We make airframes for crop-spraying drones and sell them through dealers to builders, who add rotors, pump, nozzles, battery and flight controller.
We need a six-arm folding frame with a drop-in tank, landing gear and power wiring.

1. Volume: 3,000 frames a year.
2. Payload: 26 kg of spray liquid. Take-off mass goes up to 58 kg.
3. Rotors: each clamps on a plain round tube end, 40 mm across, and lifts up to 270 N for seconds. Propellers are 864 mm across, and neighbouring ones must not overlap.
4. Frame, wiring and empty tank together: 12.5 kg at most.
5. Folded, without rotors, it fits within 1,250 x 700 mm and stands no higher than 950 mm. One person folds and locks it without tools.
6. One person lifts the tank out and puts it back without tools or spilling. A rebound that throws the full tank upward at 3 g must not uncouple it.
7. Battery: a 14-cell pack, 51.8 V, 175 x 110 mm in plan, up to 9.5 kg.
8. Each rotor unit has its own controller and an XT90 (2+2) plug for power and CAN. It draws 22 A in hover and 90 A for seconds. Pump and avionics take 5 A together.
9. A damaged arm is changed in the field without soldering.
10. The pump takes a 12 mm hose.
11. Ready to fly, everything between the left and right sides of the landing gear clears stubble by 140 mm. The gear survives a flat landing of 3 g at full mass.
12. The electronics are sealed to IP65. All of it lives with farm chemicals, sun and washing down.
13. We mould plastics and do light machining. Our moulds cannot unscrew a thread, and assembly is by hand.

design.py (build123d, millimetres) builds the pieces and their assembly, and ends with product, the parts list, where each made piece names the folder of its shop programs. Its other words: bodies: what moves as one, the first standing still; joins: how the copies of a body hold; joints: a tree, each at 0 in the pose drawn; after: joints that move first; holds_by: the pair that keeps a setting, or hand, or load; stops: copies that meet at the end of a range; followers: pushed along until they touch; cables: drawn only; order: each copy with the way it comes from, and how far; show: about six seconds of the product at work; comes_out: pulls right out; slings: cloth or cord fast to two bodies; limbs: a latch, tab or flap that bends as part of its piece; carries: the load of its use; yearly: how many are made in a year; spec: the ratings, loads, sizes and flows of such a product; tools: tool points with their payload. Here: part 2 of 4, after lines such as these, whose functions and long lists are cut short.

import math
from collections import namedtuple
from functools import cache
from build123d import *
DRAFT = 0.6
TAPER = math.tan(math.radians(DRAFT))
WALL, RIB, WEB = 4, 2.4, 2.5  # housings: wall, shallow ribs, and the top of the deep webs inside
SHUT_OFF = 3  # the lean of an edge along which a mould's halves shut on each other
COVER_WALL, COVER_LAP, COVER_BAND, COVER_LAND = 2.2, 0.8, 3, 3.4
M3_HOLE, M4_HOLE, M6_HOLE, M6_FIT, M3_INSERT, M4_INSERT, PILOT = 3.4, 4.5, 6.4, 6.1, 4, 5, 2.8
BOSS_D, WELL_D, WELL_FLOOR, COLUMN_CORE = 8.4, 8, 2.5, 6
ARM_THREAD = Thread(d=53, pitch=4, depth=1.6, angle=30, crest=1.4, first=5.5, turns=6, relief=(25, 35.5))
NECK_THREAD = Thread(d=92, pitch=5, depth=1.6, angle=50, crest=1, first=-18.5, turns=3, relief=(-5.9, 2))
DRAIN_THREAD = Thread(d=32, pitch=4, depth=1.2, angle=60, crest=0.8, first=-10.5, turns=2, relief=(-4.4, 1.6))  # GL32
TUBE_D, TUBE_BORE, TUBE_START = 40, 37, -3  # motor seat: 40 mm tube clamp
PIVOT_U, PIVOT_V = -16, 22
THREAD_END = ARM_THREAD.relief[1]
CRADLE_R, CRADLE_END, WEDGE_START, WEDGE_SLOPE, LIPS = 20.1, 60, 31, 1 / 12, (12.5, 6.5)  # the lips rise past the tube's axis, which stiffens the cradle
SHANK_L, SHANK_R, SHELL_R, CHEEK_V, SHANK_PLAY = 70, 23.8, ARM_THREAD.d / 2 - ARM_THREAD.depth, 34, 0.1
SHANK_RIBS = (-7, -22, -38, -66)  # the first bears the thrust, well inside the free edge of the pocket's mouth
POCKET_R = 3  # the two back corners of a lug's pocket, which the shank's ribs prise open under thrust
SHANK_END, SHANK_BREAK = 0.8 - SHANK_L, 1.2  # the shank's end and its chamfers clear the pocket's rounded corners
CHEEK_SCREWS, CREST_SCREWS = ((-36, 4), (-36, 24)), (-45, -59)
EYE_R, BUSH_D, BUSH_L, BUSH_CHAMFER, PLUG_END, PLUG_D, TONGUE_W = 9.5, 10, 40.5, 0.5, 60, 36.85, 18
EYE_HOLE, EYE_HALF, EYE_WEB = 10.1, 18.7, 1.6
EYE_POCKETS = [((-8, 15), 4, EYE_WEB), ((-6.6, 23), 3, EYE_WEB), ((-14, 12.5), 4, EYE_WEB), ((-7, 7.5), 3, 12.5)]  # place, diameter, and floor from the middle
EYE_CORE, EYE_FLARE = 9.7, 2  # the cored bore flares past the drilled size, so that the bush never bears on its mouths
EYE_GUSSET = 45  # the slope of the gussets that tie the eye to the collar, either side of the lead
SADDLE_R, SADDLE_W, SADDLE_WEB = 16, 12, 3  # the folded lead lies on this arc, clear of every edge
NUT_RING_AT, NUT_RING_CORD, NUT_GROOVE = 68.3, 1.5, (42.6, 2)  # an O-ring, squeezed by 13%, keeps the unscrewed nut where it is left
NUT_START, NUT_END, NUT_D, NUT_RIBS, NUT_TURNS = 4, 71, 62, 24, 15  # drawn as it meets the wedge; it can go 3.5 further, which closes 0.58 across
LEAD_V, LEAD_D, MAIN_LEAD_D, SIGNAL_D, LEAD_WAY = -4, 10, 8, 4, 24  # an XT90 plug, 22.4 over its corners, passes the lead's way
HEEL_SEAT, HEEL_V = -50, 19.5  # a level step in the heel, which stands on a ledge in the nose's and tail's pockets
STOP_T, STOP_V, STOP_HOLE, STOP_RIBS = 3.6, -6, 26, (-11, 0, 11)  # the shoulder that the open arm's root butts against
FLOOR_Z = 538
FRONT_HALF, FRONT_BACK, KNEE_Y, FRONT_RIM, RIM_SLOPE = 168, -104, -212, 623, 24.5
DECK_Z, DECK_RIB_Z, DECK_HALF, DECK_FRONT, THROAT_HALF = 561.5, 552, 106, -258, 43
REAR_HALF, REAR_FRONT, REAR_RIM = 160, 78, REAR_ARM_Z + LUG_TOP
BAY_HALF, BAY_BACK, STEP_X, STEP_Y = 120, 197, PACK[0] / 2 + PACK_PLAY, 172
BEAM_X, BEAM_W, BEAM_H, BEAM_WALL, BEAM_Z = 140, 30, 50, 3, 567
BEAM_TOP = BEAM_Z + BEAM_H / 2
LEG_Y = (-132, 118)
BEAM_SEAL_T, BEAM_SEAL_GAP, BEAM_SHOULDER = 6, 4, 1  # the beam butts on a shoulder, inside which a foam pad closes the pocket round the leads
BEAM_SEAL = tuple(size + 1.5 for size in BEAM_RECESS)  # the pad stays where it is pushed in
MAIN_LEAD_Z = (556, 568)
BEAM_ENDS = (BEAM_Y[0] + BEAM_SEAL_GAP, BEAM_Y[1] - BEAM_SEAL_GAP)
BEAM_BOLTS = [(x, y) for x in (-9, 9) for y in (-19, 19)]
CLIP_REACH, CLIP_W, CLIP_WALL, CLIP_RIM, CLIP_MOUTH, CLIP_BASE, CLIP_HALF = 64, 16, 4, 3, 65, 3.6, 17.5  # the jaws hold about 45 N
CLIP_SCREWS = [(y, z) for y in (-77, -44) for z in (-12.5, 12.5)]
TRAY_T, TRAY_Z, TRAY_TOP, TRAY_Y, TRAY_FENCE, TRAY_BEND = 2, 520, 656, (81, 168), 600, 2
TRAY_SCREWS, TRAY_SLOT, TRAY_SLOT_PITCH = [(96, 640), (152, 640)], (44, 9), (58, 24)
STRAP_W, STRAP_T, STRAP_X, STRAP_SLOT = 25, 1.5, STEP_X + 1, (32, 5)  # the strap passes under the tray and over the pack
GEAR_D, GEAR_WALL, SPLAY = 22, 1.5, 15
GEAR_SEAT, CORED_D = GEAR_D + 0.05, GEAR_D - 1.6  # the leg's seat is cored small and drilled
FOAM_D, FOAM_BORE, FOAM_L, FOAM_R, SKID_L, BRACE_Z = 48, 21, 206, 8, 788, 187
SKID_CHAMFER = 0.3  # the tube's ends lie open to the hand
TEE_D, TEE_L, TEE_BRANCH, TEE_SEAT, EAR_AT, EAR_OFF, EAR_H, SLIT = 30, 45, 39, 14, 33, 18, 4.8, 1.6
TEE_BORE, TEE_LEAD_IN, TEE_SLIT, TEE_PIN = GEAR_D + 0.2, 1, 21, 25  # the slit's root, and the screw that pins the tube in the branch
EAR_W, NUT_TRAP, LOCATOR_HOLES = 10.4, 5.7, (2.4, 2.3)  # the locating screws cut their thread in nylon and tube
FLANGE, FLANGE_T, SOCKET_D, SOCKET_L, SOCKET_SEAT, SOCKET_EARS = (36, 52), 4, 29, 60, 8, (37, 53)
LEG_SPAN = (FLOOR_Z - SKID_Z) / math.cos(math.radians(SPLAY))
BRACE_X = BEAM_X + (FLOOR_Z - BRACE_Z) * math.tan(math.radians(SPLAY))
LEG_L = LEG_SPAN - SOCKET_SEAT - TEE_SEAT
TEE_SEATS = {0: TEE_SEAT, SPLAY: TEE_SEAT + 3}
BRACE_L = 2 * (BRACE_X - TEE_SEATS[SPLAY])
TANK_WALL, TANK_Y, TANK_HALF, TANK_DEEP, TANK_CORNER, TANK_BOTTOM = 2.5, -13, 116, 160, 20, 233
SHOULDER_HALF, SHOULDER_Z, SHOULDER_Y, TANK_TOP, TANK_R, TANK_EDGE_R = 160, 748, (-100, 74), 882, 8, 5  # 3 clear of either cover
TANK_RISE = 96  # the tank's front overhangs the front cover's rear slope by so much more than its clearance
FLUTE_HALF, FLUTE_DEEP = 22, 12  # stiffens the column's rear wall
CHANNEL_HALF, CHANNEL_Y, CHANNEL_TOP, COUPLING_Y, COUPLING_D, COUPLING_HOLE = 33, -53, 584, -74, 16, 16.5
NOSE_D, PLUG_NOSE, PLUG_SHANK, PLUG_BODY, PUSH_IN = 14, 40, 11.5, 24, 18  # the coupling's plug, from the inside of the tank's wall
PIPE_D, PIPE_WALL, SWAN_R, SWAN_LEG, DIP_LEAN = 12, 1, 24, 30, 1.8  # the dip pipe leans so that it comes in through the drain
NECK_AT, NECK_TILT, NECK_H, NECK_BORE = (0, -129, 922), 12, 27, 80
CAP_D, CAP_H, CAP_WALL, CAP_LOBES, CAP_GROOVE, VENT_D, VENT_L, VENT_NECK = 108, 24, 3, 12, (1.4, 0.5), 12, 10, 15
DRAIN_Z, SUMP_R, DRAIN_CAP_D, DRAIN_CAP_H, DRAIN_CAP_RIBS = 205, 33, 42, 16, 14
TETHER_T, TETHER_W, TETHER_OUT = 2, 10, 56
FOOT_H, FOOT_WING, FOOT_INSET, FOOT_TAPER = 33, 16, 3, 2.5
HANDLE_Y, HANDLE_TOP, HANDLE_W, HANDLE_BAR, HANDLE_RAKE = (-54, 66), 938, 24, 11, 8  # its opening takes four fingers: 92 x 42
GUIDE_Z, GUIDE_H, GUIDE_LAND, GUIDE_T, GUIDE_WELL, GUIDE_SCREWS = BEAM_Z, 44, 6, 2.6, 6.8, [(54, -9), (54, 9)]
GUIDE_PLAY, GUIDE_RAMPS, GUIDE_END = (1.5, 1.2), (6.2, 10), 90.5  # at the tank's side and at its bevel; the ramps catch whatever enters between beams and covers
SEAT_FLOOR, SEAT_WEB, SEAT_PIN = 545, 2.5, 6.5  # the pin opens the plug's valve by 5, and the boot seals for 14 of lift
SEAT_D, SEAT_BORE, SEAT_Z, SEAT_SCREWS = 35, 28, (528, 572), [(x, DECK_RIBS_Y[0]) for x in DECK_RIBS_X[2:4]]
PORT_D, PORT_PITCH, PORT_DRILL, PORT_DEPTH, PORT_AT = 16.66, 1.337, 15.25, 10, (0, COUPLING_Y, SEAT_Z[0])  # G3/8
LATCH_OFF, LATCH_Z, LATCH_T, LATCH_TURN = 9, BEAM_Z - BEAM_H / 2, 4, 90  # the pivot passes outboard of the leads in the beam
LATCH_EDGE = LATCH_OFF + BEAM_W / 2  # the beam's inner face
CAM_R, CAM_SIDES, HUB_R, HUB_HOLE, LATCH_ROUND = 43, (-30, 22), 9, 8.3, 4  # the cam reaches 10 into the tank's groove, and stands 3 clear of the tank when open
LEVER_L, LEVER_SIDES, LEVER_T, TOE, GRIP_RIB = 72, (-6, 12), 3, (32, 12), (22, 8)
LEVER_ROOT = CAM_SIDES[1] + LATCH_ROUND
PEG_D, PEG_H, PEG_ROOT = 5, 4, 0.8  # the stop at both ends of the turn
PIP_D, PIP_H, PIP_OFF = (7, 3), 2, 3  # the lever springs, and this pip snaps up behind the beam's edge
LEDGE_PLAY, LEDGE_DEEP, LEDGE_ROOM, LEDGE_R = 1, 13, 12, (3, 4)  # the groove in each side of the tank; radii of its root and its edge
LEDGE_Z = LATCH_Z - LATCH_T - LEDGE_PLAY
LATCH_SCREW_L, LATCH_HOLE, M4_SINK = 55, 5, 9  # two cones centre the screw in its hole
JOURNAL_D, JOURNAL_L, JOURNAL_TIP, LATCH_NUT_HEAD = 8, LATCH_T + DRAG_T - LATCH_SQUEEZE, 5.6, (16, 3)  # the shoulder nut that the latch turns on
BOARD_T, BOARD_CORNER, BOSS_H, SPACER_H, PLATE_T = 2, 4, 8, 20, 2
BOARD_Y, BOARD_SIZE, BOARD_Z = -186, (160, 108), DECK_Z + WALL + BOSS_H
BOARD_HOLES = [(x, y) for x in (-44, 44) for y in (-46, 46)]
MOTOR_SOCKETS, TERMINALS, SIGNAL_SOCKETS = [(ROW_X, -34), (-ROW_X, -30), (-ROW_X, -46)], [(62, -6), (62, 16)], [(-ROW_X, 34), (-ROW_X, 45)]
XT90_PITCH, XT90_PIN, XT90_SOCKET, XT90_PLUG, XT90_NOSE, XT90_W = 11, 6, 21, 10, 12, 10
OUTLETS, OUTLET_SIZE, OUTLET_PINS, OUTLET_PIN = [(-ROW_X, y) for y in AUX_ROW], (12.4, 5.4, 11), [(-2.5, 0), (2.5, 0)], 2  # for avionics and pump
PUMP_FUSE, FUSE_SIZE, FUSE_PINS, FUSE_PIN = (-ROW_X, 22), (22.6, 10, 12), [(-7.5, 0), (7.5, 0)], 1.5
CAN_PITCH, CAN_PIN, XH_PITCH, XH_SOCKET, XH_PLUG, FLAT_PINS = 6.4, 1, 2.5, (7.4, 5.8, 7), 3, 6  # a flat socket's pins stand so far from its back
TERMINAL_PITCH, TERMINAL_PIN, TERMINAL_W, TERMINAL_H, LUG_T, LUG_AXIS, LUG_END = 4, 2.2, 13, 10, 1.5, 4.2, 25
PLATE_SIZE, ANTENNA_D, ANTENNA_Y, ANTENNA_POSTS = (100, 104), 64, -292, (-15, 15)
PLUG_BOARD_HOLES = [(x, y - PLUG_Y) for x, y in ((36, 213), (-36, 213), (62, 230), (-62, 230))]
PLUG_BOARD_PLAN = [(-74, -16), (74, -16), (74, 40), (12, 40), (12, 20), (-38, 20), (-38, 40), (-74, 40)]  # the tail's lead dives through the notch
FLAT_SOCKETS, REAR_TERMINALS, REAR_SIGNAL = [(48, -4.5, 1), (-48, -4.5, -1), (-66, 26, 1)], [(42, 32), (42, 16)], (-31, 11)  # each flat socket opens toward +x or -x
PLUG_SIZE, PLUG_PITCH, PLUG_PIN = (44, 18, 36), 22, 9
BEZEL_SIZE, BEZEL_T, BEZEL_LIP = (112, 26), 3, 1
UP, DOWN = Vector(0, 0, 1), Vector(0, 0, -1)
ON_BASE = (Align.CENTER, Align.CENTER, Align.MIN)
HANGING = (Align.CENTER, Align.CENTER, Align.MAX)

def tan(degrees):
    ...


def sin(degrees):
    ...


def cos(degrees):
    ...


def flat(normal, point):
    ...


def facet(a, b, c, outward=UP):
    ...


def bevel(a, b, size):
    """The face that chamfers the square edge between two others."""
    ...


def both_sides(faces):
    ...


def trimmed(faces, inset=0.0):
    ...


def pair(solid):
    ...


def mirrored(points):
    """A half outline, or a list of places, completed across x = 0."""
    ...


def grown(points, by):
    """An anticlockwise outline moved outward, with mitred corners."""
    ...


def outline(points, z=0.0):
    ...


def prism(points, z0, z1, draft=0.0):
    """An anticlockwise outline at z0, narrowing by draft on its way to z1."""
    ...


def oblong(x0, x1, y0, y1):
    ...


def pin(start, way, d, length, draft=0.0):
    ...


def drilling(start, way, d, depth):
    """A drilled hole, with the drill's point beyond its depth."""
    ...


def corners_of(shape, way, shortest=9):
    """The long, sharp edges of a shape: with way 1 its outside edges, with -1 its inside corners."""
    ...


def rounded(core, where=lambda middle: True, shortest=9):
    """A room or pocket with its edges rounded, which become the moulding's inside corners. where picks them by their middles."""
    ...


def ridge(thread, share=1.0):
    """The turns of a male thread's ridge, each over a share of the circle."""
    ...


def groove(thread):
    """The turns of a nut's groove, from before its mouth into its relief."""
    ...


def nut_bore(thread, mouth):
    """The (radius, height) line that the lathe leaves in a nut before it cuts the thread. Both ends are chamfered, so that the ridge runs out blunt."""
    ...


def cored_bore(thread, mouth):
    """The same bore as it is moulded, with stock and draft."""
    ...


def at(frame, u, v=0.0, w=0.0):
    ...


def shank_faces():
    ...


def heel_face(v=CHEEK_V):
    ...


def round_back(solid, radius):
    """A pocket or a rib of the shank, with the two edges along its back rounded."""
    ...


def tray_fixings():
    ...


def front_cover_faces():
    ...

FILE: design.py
def make_plug_bezel():
    """Only a thin lip touches the plug, so that the cover lifts off with a finger's force."""
    with BuildPart() as bezel:
        with BuildSketch():
            RectangleRounded(*BEZEL_SIZE, 4)
        extrude(amount=BEZEL_T, taper=10)
        with BuildSketch():
            RectangleRounded(PLUG_SIZE[0] + 4.6, PLUG_SIZE[1] + 4.6, 4.3)
        extrude(amount=-COVER_WALL - 2)
        with BuildSketch(Plane.XY.offset(BEZEL_T - BEZEL_LIP)):
            RectangleRounded(PLUG_SIZE[0] + 1.6, PLUG_SIZE[1] + 1.6, 3)
        extrude(amount=-10, mode=Mode.SUBTRACT)
        with BuildSketch():
            RectangleRounded(PLUG_SIZE[0] - 0.4, PLUG_SIZE[1] - 0.4, 2.8)
            with Locations(*PLUG_BOARD_HOLES[:2]):
                Circle(WELL_D / 2)
        extrude(amount=BEZEL_T, mode=Mode.SUBTRACT)
    return bezel.part


# ---- Beams, tray, guides, clips
def guide_places():
    """Frames of the four guides: x from the tank's middle toward its corner, z from the beam toward the tank."""
    return [Plane((s * (BEAM_X - BEAM_W / 2), TANK_Y, GUIDE_Z), x_dir=(0, end, 0), z_dir=(-s, 0, 0)) for s in (1, -1) for end in (1, -1)]


BEAM_BOLT_HOLES = [(x, leg + y) for leg in LEG_Y for x, y in BEAM_BOLTS]
BEAM_GUIDE_HOLES = [(-BEAM_W / 2, TANK_Y + end * y, z) for end in (1, -1) for y, z in GUIDE_SCREWS]
BEAM_LATCH_HOLES = [Plane((LATCH_OFF, TANK_Y, s * BEAM_H / 2), z_dir=UP * s) for s in (1, -1)]


def make_beam():
    with BuildPart() as beam:
        with BuildSketch(Plane.XZ.offset(-BEAM_ENDS[1])):
            RectangleRounded(BEAM_W, BEAM_H, 1)
            Rectangle(BEAM_W - 2 * BEAM_WALL, BEAM_H - 2 * BEAM_WALL, mode=Mode.SUBTRACT)
        extrude(amount=BEAM_ENDS[1] - BEAM_ENDS[0])
        with Locations(*BEAM_BOLT_HOLES):
            Hole(M4_HOLE / 2)
        with Locations(*[Plane(place, z_dir=(-1, 0, 0)) for place in BEAM_GUIDE_HOLES]):  # M3; rolled over, the same beam serves the other side
            Hole(1.5, BEAM_WALL + 1)
        with Locations(*BEAM_LATCH_HOLES):  # for the latch's screw above and its shoulder nut below
            CounterSinkHole(LATCH_HOLE / 2, M4_SINK / 2, BEAM_WALL + 1, 90)
    return beam.part


SEAL_HOLES = {"left": [(z - BEAM_Z, MAIN_LEAD_D - 1) for z in MAIN_LEAD_Z], "right": [(MAIN_LEAD_Z[1] - BEAM_Z, SIGNAL_D - 1)]}  # height and diameter; the foam grips each lead


def make_beam_seal(side):
    with BuildPart() as seal:
        with BuildSketch():
            RectangleRounded(*BEAM_SEAL, 1)
            for y, d in SEAL_HOLES[side]:
                with Locations((0, y)):
                    Circle(d / 2, mode=Mode.SUBTRACT)
        extrude(amount=BEAM_SEAL_T)
    return seal.part


def tray_half(z):
    """The tray's sides lie against the drafted walls of the bay."""
    return BAY_HALF + (REAR_RIM - z) * TAPER


TRAY_FRONT, TRAY_BACK, TRAY_FENCE_HALF = TRAY_Y[0] - TRAY_T, BAY_BACK - 1, BAY_HALF - 5
TRAY_MIDDLE = (TRAY_FRONT + TRAY_BACK) / 2


def make_battery_tray():
    outer, inner = tray_half(TRAY_Z), tray_half(TRAY_Z + TRAY_T) - TRAY_T
    with BuildPart() as tray:
        with BuildSketch(Plane.XZ.offset(-TRAY_Y[1])) as section:
            Polygon(*mirrored([(outer, TRAY_Z), (tray_half(TRAY_TOP), TRAY_TOP), (tray_half(TRAY_TOP) - TRAY_T, TRAY_TOP), (inner, TRAY_Z + TRAY_T)]), align=None)
            fillet(section.vertices().group_by(Axis.Y)[0], TRAY_BEND + TRAY_T)
            fillet([v for v in section.vertices() if abs(v.Y - TRAY_Z - TRAY_T) < 0.01], TRAY_BEND)
        extrude(amount=TRAY_Y[1] - TRAY_Y[0] - TRAY_BEND - TRAY_T)
        # A fence toward the tank, and a lip behind the battery
        with BuildSketch(Plane.YZ) as fences:
            front, back, floor = TRAY_FRONT, TRAY_BACK, TRAY_Z + TRAY_T
            Polygon((front, TRAY_Z), (back, TRAY_Z), (back, FLOOR_Z), (back - TRAY_T, FLOOR_Z), (back - TRAY_T, floor), (TRAY_Y[0], floor), (TRAY_Y[0], TRAY_FENCE), (front, TRAY_FENCE), align=None)
            fillet(fences.vertices().group_by(Axis.Y)[0], TRAY_BEND + TRAY_T)
            fillet([v for v in fences.vertices() if abs(v.Y - floor) < 0.01], TRAY_BEND)
        extrude(amount=TRAY_FENCE_HALF, both=True)
        with BuildSketch(Plane((0, TRAY_MIDDLE, TRAY_Z))):
            with GridLocations(*TRAY_SLOT_PITCH, 3, 3):
                SlotOverall(*TRAY_SLOT)
            with GridLocations(2 * STRAP_X, 0, 2, 1):
                SlotOverall(*STRAP_SLOT, rotation=90)
        extrude(amount=TRAY_T, mode=Mode.SUBTRACT)
        with Locations(*tray_fixings()):
            Cylinder(M4_HOLE / 2, 10, mode=Mode.SUBTRACT)
    return tray.part


def make_tank_guide():
    """A hollow wedge with a ramp above and below its land, so that one piece serves all four corners."""
    gap, corner, run = BEAM_X - BEAM_W / 2 - TANK_HALF, TANK_DEEP / 2 - TANK_CORNER, (GUIDE_H - GUIDE_LAND) / 2
    sides = [flat((-1, 0, TAPER), (GUIDE_SCREWS[0][0] - 7, 0, 0)), flat((1, 0, TAPER), (GUIDE_END, 0, 0)), flat(UP, (0, 0, gap + TANK_CORNER - 2)), *(flat((0, s, TAPER), (0, s * GUIDE_H / 2, 0)) for s in (1, -1))]
    wedges = []
    for way, play, ramp in zip((UP, Vector(-1, 0, 1).normalized()), GUIDE_PLAY, GUIDE_RAMPS):
        land = Vector(corner, 0, gap) - way * play
        wedges.append([*sides, flat(way, land), *(flat(way + Vector(0, s * ramp / run, 0), land + Vector(0, s * GUIDE_LAND / 2, 0)) for s in (1, -1))])
    low, high = (trimmed([*faces, flat(DOWN, (0, 0, -2 * GUIDE_T))], GUIDE_T) for faces in wedges)
    rib, bosses = prism(oblong(0, GUIDE_END, -0.9, 0.9), -4, 40, -DRAFT), [pin((x, y, -4), UP, BOSS_D + 2, 15, -DRAFT) for x, y in GUIDE_SCREWS]
    with BuildPart() as guide:
        add([trimmed([*faces, flat(DOWN, (0, 0, 0))]) for faces in wedges])
        add([rounded(cell, lambda p: p.Z > 0, shortest=12).cut(*bosses) for cell in (low + high - rib).solids()], mode=Mode.SUBTRACT)
        add([pin((x, y, GUIDE_T), UP, GUIDE_WELL, 10, -DRAFT) for x, y in GUIDE_SCREWS], mode=Mode.SUBTRACT)
        with Locations(*GUIDE_SCREWS):
            Hole(M3_HOLE / 2)
    return guide.part


def make_tank_latch():
    """A quarter-turn cam that lies over the ledge in the tank's side, and bears on the beam's underside when the tank lifts."""
    (outer, inner), toe_y, peg_x = LEVER_SIDES, LEVER_L - TOE[1], LATCH_EDGE + PEG_D / 2
    with BuildPart() as latch:
        with BuildSketch() as plate:
            Circle(CAM_R)
            Polygon(*oblong(outer, 2 * CAM_R, *CAM_SIDES), align=None, mode=Mode.INTERSECT)
            Polygon((outer, 0), (inner, 0), (inner, toe_y), (TOE[0], toe_y), (TOE[0], LEVER_L), (outer, LEVER_L), align=None)
            Circle(HUB_R)
            fillet([v for v in plate.vertices() if abs(v.Y) > 1], LATCH_ROUND)
        extrude(amount=-LATCH_T, taper=DRAFT)
        with BuildSketch(Plane.YZ):  # the lever is thinned to a spring
            Polygon((CAM_SIDES[1], -LATCH_T), (LEVER_L, -LATCH_T), (LEVER_L, -LEVER_T), (LEVER_ROOT, -LEVER_T), align=None)
        extrude(amount=CAM_R, both=True, mode=Mode.SUBTRACT)
        with BuildSketch(Plane((0, toe_y - LATCH_ROUND, -LEVER_T))):  # finger rib
            SlotOverall(GRIP_RIB[0], RIB, rotation=90)
        extrude(amount=-GRIP_RIB[1], taper=DRAFT)
        add(pin((peg_x, -peg_x * tan(LATCH_TURN / 2), 0), UP, PEG_D, PEG_H, DRAFT))
        with Locations((LATCH_EDGE + PIP_OFF, LEVER_L - TOE[1] / 2)):
            pip = Cone(PIP_D[0] / 2, PIP_D[1] / 2, PIP_H, align=ON_BASE)
        fillet(corners_of(latch.part, -1), PEG_ROOT)
        add(Pos(0, 0, -LATCH_T) * pip, mode=Mode.SUBTRACT)  # cored from below
        add(pin((0, 0, 0), DOWN, HUB_HOLE, LATCH_T, -DRAFT), mode=Mode.SUBTRACT)
    return latch.part


def latch_nut_side():
    """(radius, height) along the shoulder nut, from its head to its cone, which seats in the beam's countersink."""
    return [(JOURNAL_D / 2, -JOURNAL_L), *((d / 2, (M4_SINK - d) / 2) for d in (JOURNAL_D, JOURNAL_TIP))]


LATCH_NUT_ENDS = (-JOURNAL_L - LATCH_NUT_HEAD[1], latch_nut_side()[-1][1])


def make_latch_nut():
    flats, high = LATCH_NUT_HEAD
    with BuildPart() as nut:
        with BuildSketch(Plane.XZ):
            Polygon((0, -JOURNAL_L), *latch_nut_side(), (0, LATCH_NUT_ENDS[1]), align=None)
        revolve(axis=Axis.Z)
        with BuildSketch(Plane.XY.offset(-JOURNAL_L)):
            RegularPolygon(flats / 2, 6, major_radius=False)
        extrude(amount=-high)
        Hole(2)  # M4
    return nut.part


def make_arm_clip():
    r, heel, toe = TUBE_D / 2 + 0.15, CLIP_SCREWS[0][0] - 7, CLIP_SCREWS[-1][0] + 7
    strut = [(-CLIP_REACH + 1, -66), (-18.5, -5.5), (-19.5, 8), (-CLIP_REACH + 1, toe - 1)]
    with BuildPart() as clip:
        for s in (1, -1):  # each side is drafted from the parting in the middle
            jaws = pin((0, 0, 0), UP * s, 2 * (r + CLIP_WALL), CLIP_W / 2, DRAFT)
            add(jaws - prism([(0, 0), (40, -40 * tan(CLIP_MOUTH - 1)), (40, 40 * tan(CLIP_MOUTH - 1))], 0, s * CLIP_W, -DRAFT))
            with BuildSketch():  # lead-in lips
                for side in (1, -1):
                    with Locations(Location(((r + CLIP_WALL / 2) * cos(CLIP_MOUTH), side * (r + CLIP_WALL / 2) * sin(CLIP_MOUTH)), side * 30)):
                        with Locations((3, 0)):
                            SlotCenterToCenter(6, CLIP_WALL - 0.1)
            extrude(amount=s * CLIP_W / 2, taper=DRAFT)
            add(prism(strut, 0, s * CLIP_W / 2, DRAFT))
            add(pin((0, 0, 0), UP * s, 2 * r, CLIP_W, -DRAFT), mode=Mode.SUBTRACT)
            add(prism(grown(strut, -CLIP_RIM), s * CLIP_RIM / 2, s * CLIP_W, -2) - jaws, mode=Mode.SUBTRACT)
        base = [flat((-1, 0, 0), (-CLIP_REACH, 0, 0))]
        for s in (1, -1):
            base += [flat((1, 0, s * TAPER), (-CLIP_REACH + CLIP_BASE, 0, 0)), flat((0, 1, s * TAPER), (0, toe, 0)), flat((0, -1, s * TAPER), (0, heel, 0)), flat((0, 0, s), (0, 0, s * CLIP_HALF))]
        add(trimmed(base))
        add([pin((-CLIP_REACH, y, z), (1, 0, 0), M4_HOLE, CLIP_BASE) for y, z in CLIP_SCREWS], mode=Mode.SUBTRACT)
    return clip.part


# ---- Arms
ARM_AXIS = Plane((0, 0, 0), x_dir=UP, z_dir=(1, 0, 0))


def wedge(u):
    """(radius, place) on the cone that cradle and tongue share, and that the nut closes round the tube."""
    return SHELL_R - (u - WEDGE_START) * WEDGE_SLOPE, u


def socket_holes():
    return [(PIVOT_U, PIVOT_V, M6_FIT), *((u, v, M4_INSERT) for u, v in CHEEK_SCREWS)]


def cheek_edges():
    return [flat((1, tan(SHUT_OFF), 0), (0, 0, 0)), flat((-1, tan(SHUT_OFF), 0), (SHANK_END, 0, 0)), flat((-TAPER, 1, 0), (-SHANK_L, CHEEK_V, 0)), flat((1, 1, 0), (0, CHEEK_V - 7, 0)), heel_face()]


def heel_step():
    return trimmed([flat((TAPER, -1, 0), (-SHANK_L, HEEL_V, 0)), flat((1, -tan(SHUT_OFF), 0), (HEEL_SEAT, HEEL_V, 0))])


def shank_breaks():
    """Chamfers along the shank's heel."""
    *cheeks, _ = shank_faces()
    return [bevel(cheek, heel_face(), SHANK_BREAK) for cheek in cheeks]


def collar_back(r):
    """Place along the arm of the root end's slightly conical back."""
    return TUBE_START - 4.6 + 0.06 * r

def arm_stop():
    """The shoulder behind the root end's collar, with its gussets. With the pivot it takes two fifths of the thrust's moment off the cradle."""
    r, back = CRADLE_R + 1, collar_back(STOP_HOLE / 2) - STOP_T
    disc = turned([(r, back - 1), (r, collar_back(r))], 0, ARM_AXIS) - ARM_AXIS * Solid.make_cone(0, r + 1, collar_back(r + 1) - collar_back(0), Plane.XY.offset(collar_back(0) - 0.02))
    gussets = [trimmed([flat((1, 0, 0), (back + 1, 0, 0)), flat((-0.5, 1, 0), (back, STOP_V - 1, 0)), flat((-1, 0, 0), (SHANK_RIBS[2], 0, 0)), *(flat((0, TAPER, s), (0, STOP_V, z + s * RIB / 2)) for s in (1, -1))]) for z in STOP_RIBS]
    stop = (disc & trimmed([flat((0, 1, 0), (0, STOP_V, 0)), flat((-1, TAPER, 0), (back, STOP_V, 0))])).fuse(*gussets)
    return (stop & pin((-SHANK_L, 0, 0), (1, 0, 0), 2 * r, SHANK_L)) - pin((-SHANK_L, 0, 0), (1, 0, 0), STOP_HOLE, SHANK_L)


def make_arm_socket(drilled=True):
    with BuildPart() as socket:
        with BuildSketch():  # the cradle: shank, thread and wedge
            Polygon((SHANK_END + 0.2, -CRADLE_R + 1), (SHANK_END + 0.6, 0.5 - SHANK_R), (0, -0.5 - SHANK_R), (2, -SHELL_R), (WEDGE_START, -SHELL_R),
                    (CRADLE_END, -wedge(CRADLE_END)[0]), (CRADLE_END + 0.6, -CRADLE_R + 1), align=None)
        revolve(axis=Axis.X)
        add(trimmed([flat((0, 1, 0), (0, LIPS[0], 0)), flat((LIPS[0] - LIPS[1], CRADLE_END - WEDGE_START, 0), (WEDGE_START, LIPS[0], 0))]), mode=Mode.INTERSECT)
        add([ARM_AXIS * turn for turn in ridge(ARM_THREAD, 0.5)])
        add(trimmed([*shank_faces(), *shank_breaks(), *cheek_edges(), flat((0, -1, 0), (0, 0, 0))]))
        for u in SHANK_RIBS:
            add(round_back(trimmed([*shank_faces(), flat((0, 1, 0), (0, 0, 0)), *(flat((s, -TAPER, 0), (u + s * 1.8, 0, 0)) for s in (1, -1))]), POCKET_R - SHANK_PLAY))
        crest = [flat((0, 1, 0), (0, -15, 0)), flat((1, 0, 0), (SHANK_RIBS[0], 0, 0)), flat((-1, 0, 0), (SHANK_RIBS[-1], 0, 0)), *(flat((0, -TAPER, s), (0, 0, s * 5)) for s in (1, -1))]
        add(trimmed([*shank_faces(), *crest]))
        add([pin((-SHANK_L - 1, 0, 0), (1, 0, 0), 2 * CRADLE_R, SHANK_L + CRADLE_END + 4), trimmed([flat((0, -1, 0), (0, 0, 0)), *(flat((0, -TAPER, s), (0, 0, s * CRADLE_R)) for s in (1, -1))])], mode=Mode.SUBTRACT)
        add(arm_stop())
        lead_ins = [trimmed([flat((-0.35, -TAPER, s), (-2, 0, s * CRADLE_R)), flat((0, 0, -s), (0, 0, 0)), flat((0, -1, 0), (0, LIPS[0], 0)), flat((-1, 0, 0), (-3, 0, 0))]) for s in (1, -1)]
        add([heel_step(), *lead_ins], mode=Mode.SUBTRACT)
        add([pin((u, 0, 0), (0, -1, 0), M4_INSERT, 30) for u in CREST_SCREWS], mode=Mode.SUBTRACT)
        if drilled:
            add([pin((u, v, -30), UP, d, 60) for u, v, d in socket_holes()], mode=Mode.SUBTRACT)
    return socket.part


def root_core():
    """The way of the motor lead through the root end"""
    throat = pin((TUBE_START + 1, 0, 0), (-1, 0, 0), LEAD_WAY + 0.6, TUBE_START + 1 - PIVOT_U, 1) - pin((PIVOT_U, PIVOT_V, -EYE_HALF), UP, 2 * SADDLE_R, 2 * EYE_HALF)
    return pin((PLUG_END + 30, 0, 0), (-1, 0, 0), 31.4, PLUG_END + 30 - TUBE_START, DRAFT) + throat


def make_root_end(drilled=True):
    u, v = PIVOT_U - EYE_R * sin(EYE_GUSSET), PIVOT_V - EYE_R * cos(EYE_GUSSET)
    with BuildPart() as root:
        with BuildSketch():  # collar, and the plug that is bonded into the tube
            Polygon((collar_back(0), 0), (PLUG_END, 0), (PLUG_END - 0.3, PLUG_D / 2 - 0.8), (PLUG_END - 1.5, PLUG_D / 2), (TUBE_START, PLUG_D / 2), (TUBE_START, TUBE_D / 2), (collar_back(TUBE_D / 2), TUBE_D / 2), align=None)
        revolve(axis=Axis.X)
        with BuildSketch():  # the offset eye and its gussets
            with Locations((PIVOT_U, PIVOT_V)):
                Circle(EYE_R)
            Polygon((u, v), (TUBE_START, v - (TUBE_START - u) * tan(EYE_GUSSET)), (TUBE_START, ARM_THREAD.d / 2), (PIVOT_U + EYE_R * sin(30), PIVOT_V + EYE_R * cos(30)), align=None)
        extrude(amount=EYE_HALF, both=True, taper=1)
        rim = [(SADDLE_R - SADDLE_WEB, SADDLE_WEB / 2), (SADDLE_R - SADDLE_WEB + 0.1, SADDLE_W / 2), (SADDLE_R - 0.1, SADDLE_W / 2), (SADDLE_R, 0)]
        wheel = Solid.revolve(Plane.XZ * outline([(0, -SADDLE_WEB / 2), *((r, -z) for r, z in rim[:-1]), *rim[::-1], (0, SADDLE_WEB / 2)]), 360, Axis.Z)
        add(Pos(PIVOT_U, PIVOT_V) * (wheel & trimmed([flat((*way, s * TAPER), place) for s in (1, -1) for way, place in (((0.5, 0.9), (0, 0, 0)), ((1, 0), (5, 0, 0)))])))
        tongue = [flat((-1, 0, 0), (TUBE_START - 1, 0, 0))]  # carries thread and wedge over the open side of the cradle
        for s in (1, -1):
            tongue += [flat((0, -1, s * TAPER), (0, TUBE_D / 2 + 0.02, 0)), flat((1, 0, s * TAPER), (CRADLE_END, 0, 0)), *(flat((k, 0, s), (WEDGE_START, 0, s * TONGUE_W / 2)) for k in (0, 0.1))]
        barrel = turned([(SHELL_R, -10), wedge(WEDGE_START), wedge(CRADLE_END + 1)], 0, ARM_AXIS)
        add([trimmed(tongue) & solid for solid in (barrel, *(ARM_AXIS * turn for turn in ridge(ARM_THREAD)))])
        add(root_core(), mode=Mode.SUBTRACT)
        for way in (UP, DOWN):
            add([pin(Vector(place) + way * floor, way, d, TUBE_D / 2, -DRAFT) for place, d, floor in EYE_POCKETS], mode=Mode.SUBTRACT)
            add(pin((PIVOT_U, PIVOT_V, 0), way, EYE_CORE, TUBE_D / 2, -EYE_FLARE), mode=Mode.SUBTRACT)
        if drilled:
            with Locations((PIVOT_U, PIVOT_V)):
                Hole(EYE_HOLE / 2)
    return root.part


def make_pivot_bush():
    with BuildPart() as bush:
        Cylinder(BUSH_D / 2, BUSH_L)
        chamfer(bush.edges().filter_by(GeomType.CIRCLE), BUSH_CHAMFER)
        Hole(M6_FIT / 2)
    return bush.part


def make_sleeve_nut(threaded=True):  # its thread is turned, for want of an unscrewing core
    r, rib_end = NUT_D / 2, NUT_END - 14
    bore = [*nut_bore(ARM_THREAD, NUT_START), wedge(THREAD_END)] if threaded else [*cored_bore(ARM_THREAD, NUT_START), wedge(THREAD_END + 0.2)]
    with BuildPart() as nut:
        with BuildSketch(Plane.XZ):
            Polygon((r - 1.4, NUT_START), (r - 1.8, THREAD_END), (r - 3.4, rib_end), (r - 6, NUT_END), (TUBE_D / 2 + 0.15, NUT_END), (TUBE_D / 2 + 0.3, CRADLE_END + 5.8),
                    wedge(CRADLE_END + 4.5), *bore[::-1], align=None)
        revolve(axis=Axis.Z)
        grip = trimmed([flat(DOWN, (0, 0, NUT_START)), flat((-1, 0, 0), (r - 3.8, 0, 0)), flat((1, 0, TAPER), (r, 0, 0)), flat((1, 0, 0.45), (r - 0.5, 0, rib_end - 6)),
                        *(flat((0, s, TAPER), (0, s * 2.2, 0)) for s in (1, -1))])
        with PolarLocations(0, NUT_RIBS):
            add(grip)
        if threaded:
            add(groove(ARM_THREAD), mode=Mode.SUBTRACT)
            with Locations((0, 0, NUT_RING_AT)):
                Cylinder(NUT_GROOVE[0] / 2, NUT_GROOVE[1], mode=Mode.SUBTRACT)
    return nut.part


def make_arm_tube(reach):
    with BuildPart() as tube:
        with BuildSketch(Plane.YZ.offset(TUBE_START)):
            Circle(TUBE_D / 2)
            Circle(TUBE_BORE / 2, mode=Mode.SUBTRACT)
        extrude(amount=reach - TUBE_START)
    return tube.part


# ---- Landing gear
def leg_frame(side, y):
    """Origin under the beam, z up along the leg, x outward."""
    return Plane((side * BEAM_X, y, FLOOR_Z), x_dir=(side * cos(SPLAY), 0, sin(SPLAY)), z_dir=(-side * sin(SPLAY), 0, cos(SPLAY)))


LEG_AXIS = Plane((0, 0, 0), x_dir=(cos(SPLAY), 0, sin(SPLAY)), z_dir=(-sin(SPLAY), 0, cos(SPLAY)))
LEGS = [leg_frame(side, y) for y in LEG_Y for side in (1, -1)]
BRACE_DOWN = (FLOOR_Z - BRACE_Z) / cos(SPLAY)
SOCKET_EAR_OFF = EAR_OFF + 1.5


def leg_socket_core():
    """The leg's bore as it is cored, with its shoulder, and the clamp's slit."""
    bore = pin((0, 0, -SOCKET_SEAT), DOWN, CORED_D, 110, -DRAFT) + pin((0, 0, -SOCKET_SEAT - 1), UP, GEAR_D - 4, 14, 2)
    return LEG_AXIS * (bore + prism(oblong(0, 30, -SLIT / 2, SLIT / 2), -SOCKET_EARS[0] + 12, -118, -DRAFT)).solid()


def leg_socket_holes():
    """What is drilled after moulding: (place, direction, diameter, depth)."""
    return [(at(LEG_AXIS, 0, 0, -SOCKET_L), LEG_AXIS.z_dir, GEAR_SEAT, SOCKET_L - SOCKET_SEAT), *(((x, y, 0), DOWN, M4_HOLE, FLANGE_T + 1) for x, y in BEAM_BOLTS)]


def make_leg_socket(drilled=True):
    with BuildPart() as socket:
        flange = [flat(UP, (0, 0, 0))]
        for s in (1, -1):
            flange += [flat((0, s * TAPER, -1), (0, 0, -FLANGE_T - 19 * TAPER)), flat((0, s, 0), (0, s * FLANGE[1] / 2, 0)), flat((1, s * TAPER, 0), (FLANGE[0] / 2, 0, 0)),
                       flat(Vector(0, s * TAPER, 0) - LEG_AXIS.x_dir, (-FLANGE[0] / 2, 0, 0))]
        add(trimmed(flange))
        add(LEG_AXIS * pin((0, 0, 6), DOWN, SOCKET_D, SOCKET_L + 6))
        for s in (1, -1):  # gussets fore and aft
            add(trimmed([flat((0, s, -0.5), (0, s * (FLANGE[1] / 2 - 1), -FLANGE_T)), flat((0, -s, 0), (0, 0, 0)), flat(UP, (0, 0, -1)), flat(DOWN, (0, 0, -34)), *(flat((k, s * TAPER, 0), (k * 1.7, 0, 0)) for k in (1, -1))]))
        with BuildSketch(Plane.XZ):  # gussets inward and outward
            Polygon((-FLANGE[0] / 2 + 1, -1), (-5, -32), (19.5, -22), (FLANGE[0] / 2 - 1, -1), align=None)
        extrude(amount=1.6, both=True)
        ears = Plane(LEG_AXIS.origin, x_dir=LEG_AXIS.x_dir, z_dir=(0, -1, 0))
        with BuildSketch(ears):
            with Locations(*[(SOCKET_EAR_OFF - 5, -down) for down in SOCKET_EARS]):
                SlotCenterToCenter(10, 10)
        extrude(amount=EAR_H, both=True, taper=2)
        split(bisect_by=Plane.XY, keep=Keep.BOTTOM)
        add(leg_socket_core(), mode=Mode.SUBTRACT)
        add([pin(at(LEG_AXIS, SOCKET_EAR_OFF, -8, -down), (0, 1, 0), M4_HOLE, 16) for down in SOCKET_EARS], mode=Mode.SUBTRACT)
        add(pin(at(LEG_AXIS, 0, 0, -SOCKET_EARS[0] - 8), (0, -1, 0), LOCATOR_HOLES[0], 16), mode=Mode.SUBTRACT)
        if drilled:
            add([drilling(*hole) for hole in leg_socket_holes()], mode=Mode.SUBTRACT)
    return socket.part


def barrel_cores(lean):
    """The two halves of the bore of a tee's barrel, which draw toward +x and -x. In a leaning barrel they meet lengthwise, and each leaves two shallow reliefs."""
    axis, r, end = Vector(cos(lean), sin(lean), 0), TEE_BORE / 2, TEE_L / 2 - TEE_LEAD_IN
    if lean:
        shut = flat((-TAPER, -1, 0), (0, 0, 0))
        relief = trimmed([shut, flat((-axis.Y, axis.X, 0), (0, 0, 0)), flat(axis, axis * (TEE_L / 2 + 1)), *(flat((-TAPER, 0, s), (0, 0, s * (r + 0.02))) for s in (1, -1))])
        bore = (pin(axis * -end, axis, TEE_BORE, 2 * end) & trimmed([shut])) + relief
    else:
        bore = pin((0, 0, 0), axis, TEE_BORE, end, -DRAFT)
    core = (bore + pin(axis * end, axis, TEE_BORE + (0 if lean else 2 * end * TAPER), TEE_LEAD_IN + 1, -35)).solid()
    return [core, core.rotate(Axis.Z, 180)]


def branch_core(lean):
    """The seat in a tee's branch with its lead-in, the opening under it, and the slit between the jaws."""
    mouth = pin((0, TEE_BRANCH - TEE_LEAD_IN, 0), (0, 1, 0), GEAR_SEAT, TEE_LEAD_IN + 1, -30)
    slit = Plane.ZX * prism(oblong(-SLIT / 2, SLIT / 2, -30, 30), TEE_SLIT, TEE_BRANCH + 1, -DRAFT)
    return pin((0, TEE_SEATS[lean], 0), (0, 1, 0), GEAR_SEAT, TEE_BRANCH - TEE_SEATS[lean]).fuse(pin((0, 0, 0), (0, 1, 0), GEAR_D - 3, TEE_BRANCH, -DRAFT), mouth, slit).solid()


def make_tee(lean):
    """The branch lies along y and the screws along z; the barrel leans from x."""
    tip = EAR_OFF + 4.5
    with BuildPart() as tee:
        Cylinder(TEE_D / 2, TEE_L, rotation=(-90, 90 - lean, 0))
        if lean:  # a small flat for the gate
            split(bisect_by=Plane.XZ.offset(TEE_L / 2 * sin(lean) + TEE_D / 2 * cos(lean) - 0.8), keep=Keep.BOTTOM)
        add(pin((0, 0, 0), (0, 1, 0), TEE_D - 0.4, TEE_BRANCH))
        for s in (1, -1):  # each ear has two gussets, which also keep the nut from turning
            ears = prism(oblong(-tip, tip, EAR_AT - EAR_W / 2, EAR_AT + EAR_W / 2), 0, s * TEE_D / 2, 1) & trimmed(both_sides([flat((0.35, 0, s), (tip, 0, s * (EAR_H + 2)))]))
            add(ears.cut(*pair(prism(oblong(1, tip + 1, EAR_AT - NUT_TRAP / 2, EAR_AT + NUT_TRAP / 2), s * EAR_H, s * TEE_D, -1))))
        Cylinder(3.6, TEE_D + 0.4)  # seats of the cross screw
        add([*barrel_cores(lean), branch_core(lean)], mode=Mode.SUBTRACT)
        with Locations((0, 0), (EAR_OFF, EAR_AT), (-EAR_OFF, EAR_AT)):
            Hole(M3_HOLE / 2)
        add(pin((0, TEE_PIN, 0), UP, LOCATOR_HOLES[0], TEE_D), mode=Mode.SUBTRACT)
    return tee.part


def tube_holes(holes):
    return [(Vector(side) * GEAR_D / 2 + UP * z, -Vector(side), d, GEAR_D + 2 if through else GEAR_WALL + 2) for z, side, d, through in holes]


def make_gear_tube(length, holes):
    """Along z from 0; holes: (place along it, side that it is drilled from, diameter, through both walls)."""
    with BuildPart() as tube:
        with BuildSketch():
            Circle(GEAR_D / 2)
            Circle(GEAR_D / 2 - GEAR_WALL, mode=Mode.SUBTRACT)
        extrude(amount=length)
        add([pin(*hole) for hole in tube_holes(holes)], mode=Mode.SUBTRACT)
    return tube.part


LEG_HOLES = [(LEG_SPAN - TEE_SEAT - BRACE_DOWN, (0, -1, 0), M3_HOLE, True), (LEG_SPAN - TEE_SEAT - SOCKET_EARS[0] - 8, (0, -1, 0), LOCATOR_HOLES[1], False),
             (TEE_PIN - TEE_SEAT, (1, 0, 0), LOCATOR_HOLES[1], False)]
BRACE_HOLES = [(BRACE_L / 2 + s * (BRACE_X - TEE_PIN), (0, -s, 0), LOCATOR_HOLES[1], False) for s in (1, -1)]
SKID_HOLES = [(SKID_L / 2 + y, (0, -1, 0), M3_HOLE, True) for y in LEG_Y]


def make_leg():
    return make_gear_tube(LEG_L, LEG_HOLES)


def make_brace():
    return make_gear_tube(BRACE_L, BRACE_HOLES)


def make_skid():
    with BuildPart() as skid:
        add(make_gear_tube(SKID_L, SKID_HOLES))
        chamfer(skid.faces().filter_by(Plane.XY).edges(), SKID_CHAMFER)
    return skid.part


def make_skid_sleeve():
    with BuildPart() as sleeve:
        Cylinder(FOAM_D / 2, FOAM_L, align=ON_BASE)
        fillet(sleeve.edges().filter_by(GeomType.CIRCLE), FOAM_R)
        Hole(FOAM_BORE / 2)
    return sleeve.part


# ---- Tank
NECK = Plane(NECK_AT, x_dir=(1, 0, 0), z_dir=(0, -sin(NECK_TILT), cos(NECK_TILT)))
DRAIN = Plane((0, TANK_Y, DRAIN_Z), x_dir=(1, 0, 0), z_dir=DOWN)
NECK_R, DRAIN_R = (thread.d / 2 - thread.depth for thread in (NECK_THREAD, DRAIN_THREAD))
TANK_PLAN = mirrored([(TANK_HALF - TANK_CORNER, TANK_Y - TANK_DEEP / 2), (TANK_HALF, TANK_Y - TANK_DEEP / 2 + TANK_CORNER),
                      (TANK_HALF, TANK_Y + TANK_DEEP / 2 - TANK_CORNER), (TANK_HALF - TANK_CORNER, TANK_Y + TANK_DEEP / 2)])


def turned(profile, inset, plane):
    """A neck from its (radius, height) outline, which runs upward."""
    side = grown([(0, profile[0][1]), *profile, (0, profile[-1][1])], -inset)[1:-1]
    points = [(0, profile[0][1]), (side[0][0], profile[0][1]), *side[1:-1], (side[-1][0], profile[-1][1]), (0, profile[-1][1])]
    return plane * Solid.revolve(Plane.XZ * outline(points), 360, Axis.Z)


@cache
def tank_form(inset):
    """The tank's outside, or with an inset its room."""
    r, edge_r = TANK_R - inset, TANK_EDGE_R - inset
    roof = lambda x: TANK_TOP + 3 - 0.16 * x
    slope = facet((SHOULDER_HALF, 0, SHOULDER_Z), (SHOULDER_HALF, 1, SHOULDER_Z), (92, 0, roof(92)))
    faces = both_sides([flat((1, 0, 0), (SHOULDER_HALF, 0, 0)), slope, flat((0.16, 0, 1), (0, 0, roof(0))), flat(UP, (0, 0, TANK_TOP)), flat((0, 1, 0), (0, SHOULDER_Y[1], 0)),
                        flat((0.16, -0.25, 1), (0, -134, roof(0))), flat((0.15, -1, 0), (0, -199, 0))])
    with BuildPart() as form:
        add(trimmed([*faces, flat(DOWN, (0, 0, 200))], inset))
        fillet([e for e in form.edges() if e.bounding_box().max.Z > 300], r)
        # The front is cut back to clear the cover's rear slope
        cover_slope = front_cover_faces()[1][-1]
        back_slope = cover_slope.offset(5 + TANK_RISE * cover_slope.z_dir.Z)
        with BuildPart(mode=Mode.SUBTRACT) as notch:
            add(trimmed([back_slope, flat((0, 1, 0), (0, SHOULDER_Y[0], 0))], -inset))
            fillet(notch.edges().filter_by(Axis.X).sort_by_distance((0, SHOULDER_Y[0], FRONT_RIM))[0], TANK_R + inset)
        fillet([e for e in form.edges(Select.NEW) if e.bounding_box().max.Z > 300], edge_r + 1.5)
        # Under the shoulders only the lobed column is left
        with BuildPart(mode=Mode.INTERSECT) as column:
            with BuildSketch(Plane.XY.offset(TANK_BOTTOM + inset)) as section:
                Polygon(*grown(TANK_PLAN, -inset), align=None)
                fillet(section.vertices(), r + 4)
            extrude(amount=BEAM_TOP - TANK_BOTTOM)
            fillet(column.edges().group_by(Axis.Z)[0], r - 3)
            with Locations((0, 0, BEAM_TOP + inset)):
                Box(600, 600, 400, align=ON_BASE)
            fillet([e for e in column.edges() if abs(e.center().Z - BEAM_TOP - inset) < 0.01 and e.length < 300], 1.8 + inset)
        fillet(form.edges(Select.NEW), edge_r)
        # The channel that the coupling's seat runs in, and a scoop in each shoulder
        channel = [flat((1, 0.35, 0), (CHANNEL_HALF, TANK_Y - TANK_DEEP / 2, 0)), flat((0, 1, 0), (0, CHANNEL_Y, 0)), flat(UP, (0, 0, CHANNEL_TOP)), flat((0, -1, 0), (0, -150, 0)), flat(DOWN, (0, 0, 200))]
        cutter = trimmed(both_sides(channel), -inset)
        add(cutter.fillet(5 + inset, cutter.edges()), mode=Mode.SUBTRACT)
        fillet(form.edges(Select.NEW), edge_r)
        back = TANK_Y + TANK_DEEP / 2
        flute = [flat((1, -0.8, 0), (FLUTE_HALF, back, 0)), flat((0, -1, 0), (0, back - FLUTE_DEEP, 0)), flat((0, -1, 1), (0, back, BEAM_TOP - 14)), flat((0, 1, 0), (0, back + 6 + TANK_R, 0)), flat(DOWN, (0, 0, 200))]
        cutter = trimmed(both_sides(flute), -inset)
        add(cutter.fillet(5 + inset, [e for e in cutter.edges() if e.center().Y < back + 6]), mode=Mode.SUBTRACT)
        fillet(form.edges(Select.NEW), edge_r)
        scoop = [flat(-slope.z_dir, slope.offset(-12).origin), flat((-0.8, 0, -1), (SHOULDER_HALF - 10, 0, SHOULDER_Z + 18)), flat((-0.9, -0.8, -0.85), (140, -84, SHOULDER_Z + 38)),
                 flat((-0.7, -1, 0.25), (100, -118, SHOULDER_Z + 108)), flat((0, 1, 0), (0, 120, 0)), flat(UP, (0, 0, SHOULDER_Z + 248)), flat((1, 0, 0), (200, 0, 0))]
        cutter = trimmed(scoop, -inset)
        add(pair(cutter.fillet(6 + inset, cutter.edges())), mode=Mode.SUBTRACT)
        fillet(form.edges(Select.NEW), edge_r)
        # The groove for each latch runs through fore and aft, the way that the mould opens
        root = (TANK_HALF - LEDGE_DEEP, 0, LEDGE_Z + LEDGE_ROOM)
        cutter = trimmed([flat(DOWN, (0, 0, LEDGE_Z)), flat((-1, 0, 0), root), flat((-1, 0, 1), root), flat((1, 0, 0), (TANK_HALF + TANK_R, 0, 0))], -inset)
        add(pair(cutter.fillet(LEDGE_R[0] + inset, [e for e in cutter.edges().filter_by(Axis.Y) if e.center().X < TANK_HALF])), mode=Mode.SUBTRACT)
        fillet(form.edges(Select.NEW), LEDGE_R[1] - inset)
        add(turned([(60, -64), (58, -NECK_H - 8), (NECK_R + 6.5, -NECK_H - 1), (NECK_R + 1, -NECK_H), (NECK_R, -NECK_H + 1), (NECK_R, -inset)], inset, NECK))
        fillet(form.edges(Select.NEW), 3 + inset)
        depth = DRAIN_Z - TANK_BOTTOM
        add(turned([(SUMP_R, depth - 6), (SUMP_R, depth - 0.7), (DRAIN_R + 3, depth + 9), (DRAIN_R, depth + 12), (DRAIN_R, inset)], inset, DRAIN))
        if not inset:  # the threads pause where the mould parts
            for thread, neck in ((NECK_THREAD, NECK), (DRAIN_THREAD, DRAIN)):
                fore_and_aft = prism(oblong(-0.42 * thread.d, 0.42 * thread.d, -60, 60), -30, 10)
                add([neck * solid for turn in ridge(thread) for solid in (turn & fore_and_aft).solids()])
    return form.part


TANK_HOLES = [((0, COUPLING_Y, CHANNEL_TOP), UP, COUPLING_HOLE), (NECK_AT, -NECK.z_dir, NECK_BORE)]


@cache
def make_tank():
    with BuildPart() as tank:
        add(tank_form(0))
        add(tank_form(TANK_WALL), mode=Mode.SUBTRACT)
        add([pin(Vector(place) - way, way, d, 6) for place, way, d in TANK_HOLES], mode=Mode.SUBTRACT)
    return tank.part


def make_tank_handle():  # welded on, since the tank's mould opens fore and aft for its channel
    loop = [(HANDLE_Y[0], TANK_TOP), (HANDLE_Y[1], TANK_TOP), (HANDLE_Y[1], HANDLE_TOP), (HANDLE_Y[0] + HANDLE_RAKE, HANDLE_TOP + 2)]
    eye = [(y, max(z, TANK_TOP + 3.5)) for y, z in grown([(loop[0][0] - 1, TANK_TOP - 8), (loop[1][0], TANK_TOP - 8), *loop[2:]], -HANDLE_BAR)]
    with BuildPart() as handle:
        with BuildSketch(Plane.YZ) as side:
            Polygon(*loop, align=None)
            fillet([v for v in side.vertices() if v.Y > TANK_TOP + 1], 14)
        extrude(amount=HANDLE_W / 2, both=True, taper=DRAFT)
        for s in (1, -1):
            with BuildSketch(Plane.YZ) as opening:
                Polygon(*eye, align=None)
                fillet(opening.vertices(), 5)
            extrude(amount=s * HANDLE_W, taper=-DRAFT, mode=Mode.SUBTRACT)
            with BuildSketch(Plane.YZ.offset(s * HANDLE_W / 2)) as hollow:
                Polygon(*grown(loop, -3.5), align=None)
                fillet([v for v in hollow.vertices() if v.Y > TANK_TOP + 10], 10.5)
                add(offset(opening.sketch_local, 3.2, mode=Mode.PRIVATE), mode=Mode.SUBTRACT)
            extrude(amount=-s * (HANDLE_W / 2 - 2), taper=DRAFT, mode=Mode.SUBTRACT)
    return handle.part


def foot_places():
    """Under each corner of the tank: origin in the middle of the bevel, y pointing outward."""
    return [Plane((s * (TANK_HALF - TANK_CORNER / 2), TANK_Y + e * (TANK_DEEP - TANK_CORNER) / 2, TANK_BOTTOM), x_dir=(e, -s, 0), z_dir=UP) for s in (1, -1) for e in (1, -1)]


def make_tank_foot():
    """Its outer faces taper, to find the guides."""
    half, wing = TANK_CORNER / math.sqrt(2), FOOT_WING / math.sqrt(2)
    shape = grown(mirrored([(half + wing - 8, -wing - 10), (half + wing + 1, -wing - 1), (half, 0)]), -FOOT_INSET)
    with BuildPart() as foot:
        with BuildSketch() as top:
            Polygon(*shape, align=None)
            fillet(top.vertices().group_by(Axis.Y)[-1], 10)
        extrude(amount=-FOOT_H, taper=FOOT_TAPER)
        with BuildSketch(Plane.XY.offset(-FOOT_H)) as hollow:
            Polygon(*grown(shape, -3.4), align=None)
            fillet(hollow.vertices().group_by(Axis.Y)[-1], 6.6)
        extrude(amount=FOOT_H - 3, taper=DRAFT, mode=Mode.SUBTRACT)
    return foot.part


CAP_ROOF = NECK_THREAD.relief[1]
CAP_TOP = CAP_ROOF + CAP_WALL


def make_screw_cap(thread, across_lobes, height, lobes, threaded=True, vented=False):
    """Origin on the neck's end; the gasket is caught in the relief under the roof."""
    r, roof = thread.d / 2 + CAP_WALL, thread.relief[1]
    top, edge = roof + CAP_WALL, roof + CAP_WALL - height
    with BuildPart() as cap:
        with BuildSketch(Plane.XZ) as section:
            Polygon((r + height * TAPER, edge), (r, top), (0, top), (0, roof), *(nut_bore if threaded else cored_bore)(thread, edge)[::-1], align=None)
            fillet(section.vertices().group_by(Axis.Y)[-1].sort_by(Axis.X)[-1], 1.5)
        revolve(axis=Axis.Z)
        wide = math.pi * thread.d / lobes / 4
        with PolarLocations(0, lobes):
            add(prism(oblong(r - 2, across_lobes / 2, -wide, wide), edge, top - 1.5, 2))
            if across_lobes / 2 - r > 4:
                add(prism(oblong(r - 0.8, across_lobes / 2 - 2.2, 2.2 - wide, wide - 2.2), edge, top - 5, 1), mode=Mode.SUBTRACT)
                add(prism(oblong(VENT_NECK, r - 3, -CAP_GROOVE[0] / 2, CAP_GROOVE[0] / 2), top, top - CAP_GROOVE[1], 10), mode=Mode.SUBTRACT)
        if vented:
            add(pin((0, 0, top), DOWN, VENT_D + 0.3, CAP_WALL, -DRAFT), mode=Mode.SUBTRACT)
        if threaded:
            add(groove(thread), mode=Mode.SUBTRACT)
    return cap.part


def make_fill_cap(threaded=True):  # its thread is turned, for want of an unscrewing core
    return make_screw_cap(NECK_THREAD, CAP_D, CAP_H, CAP_LOBES, threaded, vented=True)


def make_drain_cap():
    return make_screw_cap(DRAIN_THREAD, DRAIN_CAP_D, DRAIN_CAP_H, DRAIN_CAP_RIBS)


FILL_GASKET, DRAIN_GASKET = (NECK_THREAD.d, NECK_BORE - 2, 3), (DRAIN_THREAD.d, 20, 2)  # the fill cap's is foam, which 100 N squeeze by a third


def make_ring(outside, inside, thickness):
    with BuildPart() as part:
        Cylinder(outside / 2, thickness, align=ON_BASE)
        Hole(inside / 2)
    return part.part


def make_fill_gasket():
    return make_ring(*FILL_GASKET)


TETHER_RING, TETHER_EYE, TETHER_LOW = (NECK_THREAD.d + 12, NECK_THREAD.d - 1), (26, VENT_NECK + 0.4), -NECK_H
TETHER_BEND = (CAP_TOP - TETHER_LOW - TETHER_T) / 2


def make_cap_tether():
    with BuildPart() as tether:
        for z, (outside, inside) in ((TETHER_LOW, TETHER_RING), (CAP_TOP, TETHER_EYE)):
            with BuildSketch(Plane.XY.offset(z)):
                Circle(outside / 2)
                Rectangle(TETHER_W, TETHER_OUT, align=(Align.CENTER, Align.MAX))
                Circle(inside / 2, mode=Mode.SUBTRACT)
            extrude(amount=TETHER_T)
        with BuildSketch(Plane.YZ):
            with Locations((-TETHER_OUT, CAP_TOP - TETHER_BEND)):
                Circle(TETHER_BEND + TETHER_T)
                Circle(TETHER_BEND, mode=Mode.SUBTRACT)
                Rectangle(40, 60, align=(Align.MIN, Align.CENTER), mode=Mode.SUBTRACT)
        extrude(amount=TETHER_W / 2, both=True)
    return tether.part


def make_coupling_seat(tapped=True):
    plate = mirrored([(22, SEAT_SCREWS[0][1] - 8), (22, FRONT_BACK + 2), (SEAT_D / 2 - 0.4, COUPLING_Y)])
    middle = lambda z: (0, COUPLING_Y, z)
    with BuildPart() as seat:
        add(prism(plate, DECK_RIB_Z, SEAT_Z[0], DRAFT))
        add(prism(grown(plate, -2.6), SEAT_Z[0], DECK_RIB_Z - 3.5, DRAFT), mode=Mode.SUBTRACT)
        add([pin(middle(DECK_RIB_Z), way, SEAT_D, abs(z - DECK_RIB_Z), DRAFT) for way, z in zip((DOWN, UP), SEAT_Z)])
        add(pin(middle(SEAT_Z[0]), UP, SEAT_BORE + 1.6, SEAT_FLOOR - 3 - SEAT_Z[0], DRAFT) - pin(middle(SEAT_Z[0]), UP, PORT_D + 6, 20, -DRAFT), mode=Mode.SUBTRACT)
        with BuildSketch(Plane(middle(0), x_dir=(1, 0, 0), z_dir=(0, -1, 0))):  # G3/8 port below, and above it the boot's bore with its lead-in
            r = SEAT_BORE / 2
            Polygon((0, SEAT_Z[0]), (PORT_DRILL / 2 - 0.2, SEAT_Z[0]), (PORT_DRILL / 2 - 0.4, SEAT_FLOOR - 3.5), (6.4, SEAT_FLOOR - SEAT_WEB), (6.4, SEAT_FLOOR), (r - 0.28, SEAT_FLOOR),
                    (r, SEAT_Z[1] - 1), (r + 0.6, SEAT_Z[1]), (0, SEAT_Z[1]), align=None)
        revolve(axis=Axis(middle(0), UP), mode=Mode.SUBTRACT)
        with Locations(middle(SEAT_FLOOR)):
            Box(COUPLING_D, 3, SEAT_WEB, align=HANGING)
        add(pin(middle(SEAT_FLOOR), UP, 2.8, SEAT_PIN, 2))
        add([pin((x, y, DECK_RIB_Z), DOWN, 3.8, 4) for x, y in SEAT_SCREWS], mode=Mode.SUBTRACT)
        if tapped:
            add([drilling(PORT_AT, UP, PORT_DRILL, PORT_DEPTH + 2.1), pin(PORT_AT, UP, PORT_D, PORT_DEPTH)], mode=Mode.SUBTRACT)
    return seat.part


def make_coupling_boot():
    """Origin on the seat's rim. The lip hangs in a thin funnel and follows the plug 3 each way, so that the guides alone locate the tank."""
    r, lip, wall = SEAT_BORE / 2 + 0.25, NOSE_D / 2 - 0.6, 2
    with BuildPart() as boot:
        with BuildSketch(Plane.XZ):
            Polygon((SEAT_D / 2 - 0.5, 0), (SEAT_D / 2 - 0.5, 1.5), (r - wall - 0.5, 1.5), (lip + 1, -8), (lip, -9), (lip, -12), (lip + 2.5, -12), (lip + 2.5, -8.4),
                    (r - wall - 1, -3), (r - wall, -3), (r - wall, -12), (r - 0.6, -12), (r, -10.5), (r, 0), align=None)
        revolve(axis=Axis.Z)
    return boot.part


PLUG_Z = CHANNEL_TOP + TANK_WALL
SWAN_START = Vector(0, COUPLING_Y, PLUG_Z + PLUG_BODY - PUSH_IN)
SWAN_CENTRE = SWAN_START + (0, SWAN_R, SWAN_LEG)
DIP_WAY = Vector(0, sin(DIP_LEAN), -cos(DIP_LEAN))
DIP = Plane(SWAN_CENTRE + Vector(0, cos(DIP_LEAN), sin(DIP_LEAN)) * SWAN_R + DIP_WAY * SWAN_LEG, x_dir=(1, 0, 0), z_dir=DIP_WAY)  # the swan neck's free end


def make_swan_neck():
    with BuildPart() as neck:
        with BuildLine():
            rise = Line(SWAN_START, SWAN_START + UP * SWAN_LEG)
            bend = ThreePointArc(rise @ 1, SWAN_CENTRE + UP * SWAN_R, DIP.offset(-SWAN_LEG).origin)
            Line(bend @ 1, DIP.origin)
        with BuildSketch(Plane(SWAN_START)):
            Circle(PIPE_D / 2)
            Circle(PIPE_D / 2 - PIPE_WALL, mode=Mode.SUBTRACT)
        sweep()
    return neck.part


# ---- Boards and plates
TERMINAL_PINS = [(i * TERMINAL_PITCH, k * TERMINAL_PITCH) for i in (0, -1, 1) for k in (0, -1, 1)]
POWER_PINS, CAN_PINS, XH_PINS = [(XT90_PITCH / 2, 0), (-XT90_PITCH / 2, 0)], [(0, CAN_PITCH / 2), (0, -CAN_PITCH / 2)], [(-XH_PITCH / 2, 0), (XH_PITCH / 2, 0)]

# Minus and CANH come first. Minus is an XT90's bevelled end: +x on an upright socket, -x on a flat one, whose upper signal contact, CANH, has the rear pin
FLAT_POWER_PINS, FLAT_CAN_PINS = POWER_PINS[::-1], CAN_PINS[::-1]
BOARD_PLAN, PLATE_PLAN = (oblong(-x / 2, x / 2, -y / 2, y / 2) for x, y in (BOARD_SIZE, PLATE_SIZE))


def spread(places, pins):
    """The pins of parts that stand at places; a place with a third value is that of a flat socket, turned to open that way."""
    return [(x + way[0] * v, y - way[0] * u) if way else (x + u, y + v) for x, y, *way in places for u, v in pins]


def make_flat(corners, thickness, holes):
    with BuildPart() as board:
        with BuildSketch() as shape:
            Polygon(*corners, align=None)
            fillet(shape.vertices(), BOARD_CORNER)
            for places, d in holes:
                with Locations(*places):
                    Circle(d / 2, mode=Mode.SUBTRACT)
        extrude(amount=thickness)
    return board.part


def pin_holes(sockets, terminals, signal_sockets):
    return [(spread(sockets, POWER_PINS), XT90_PIN), (spread(terminals, TERMINAL_PINS), TERMINAL_PIN), (spread(sockets, CAN_PINS) + spread(signal_sockets, XH_PINS), CAN_PIN)]


def make_distribution_board():
    return make_flat(BOARD_PLAN, BOARD_T, [(BOARD_HOLES, 3.2), *pin_holes(MOTOR_SOCKETS, TERMINALS, SIGNAL_SOCKETS),
                                           (spread(OUTLETS, OUTLET_PINS), OUTLET_PIN), (spread([PUMP_FUSE], FUSE_PINS), FUSE_PIN)])


def make_plug_board():
    return make_flat(PLUG_BOARD_PLAN, BOARD_T, [(PLUG_BOARD_HOLES, 3.2), (mirrored([(PLUG_PITCH / 2, 0)]), PLUG_PIN), *pin_holes(FLAT_SOCKETS, REAR_TERMINALS, [REAR_SIGNAL])])
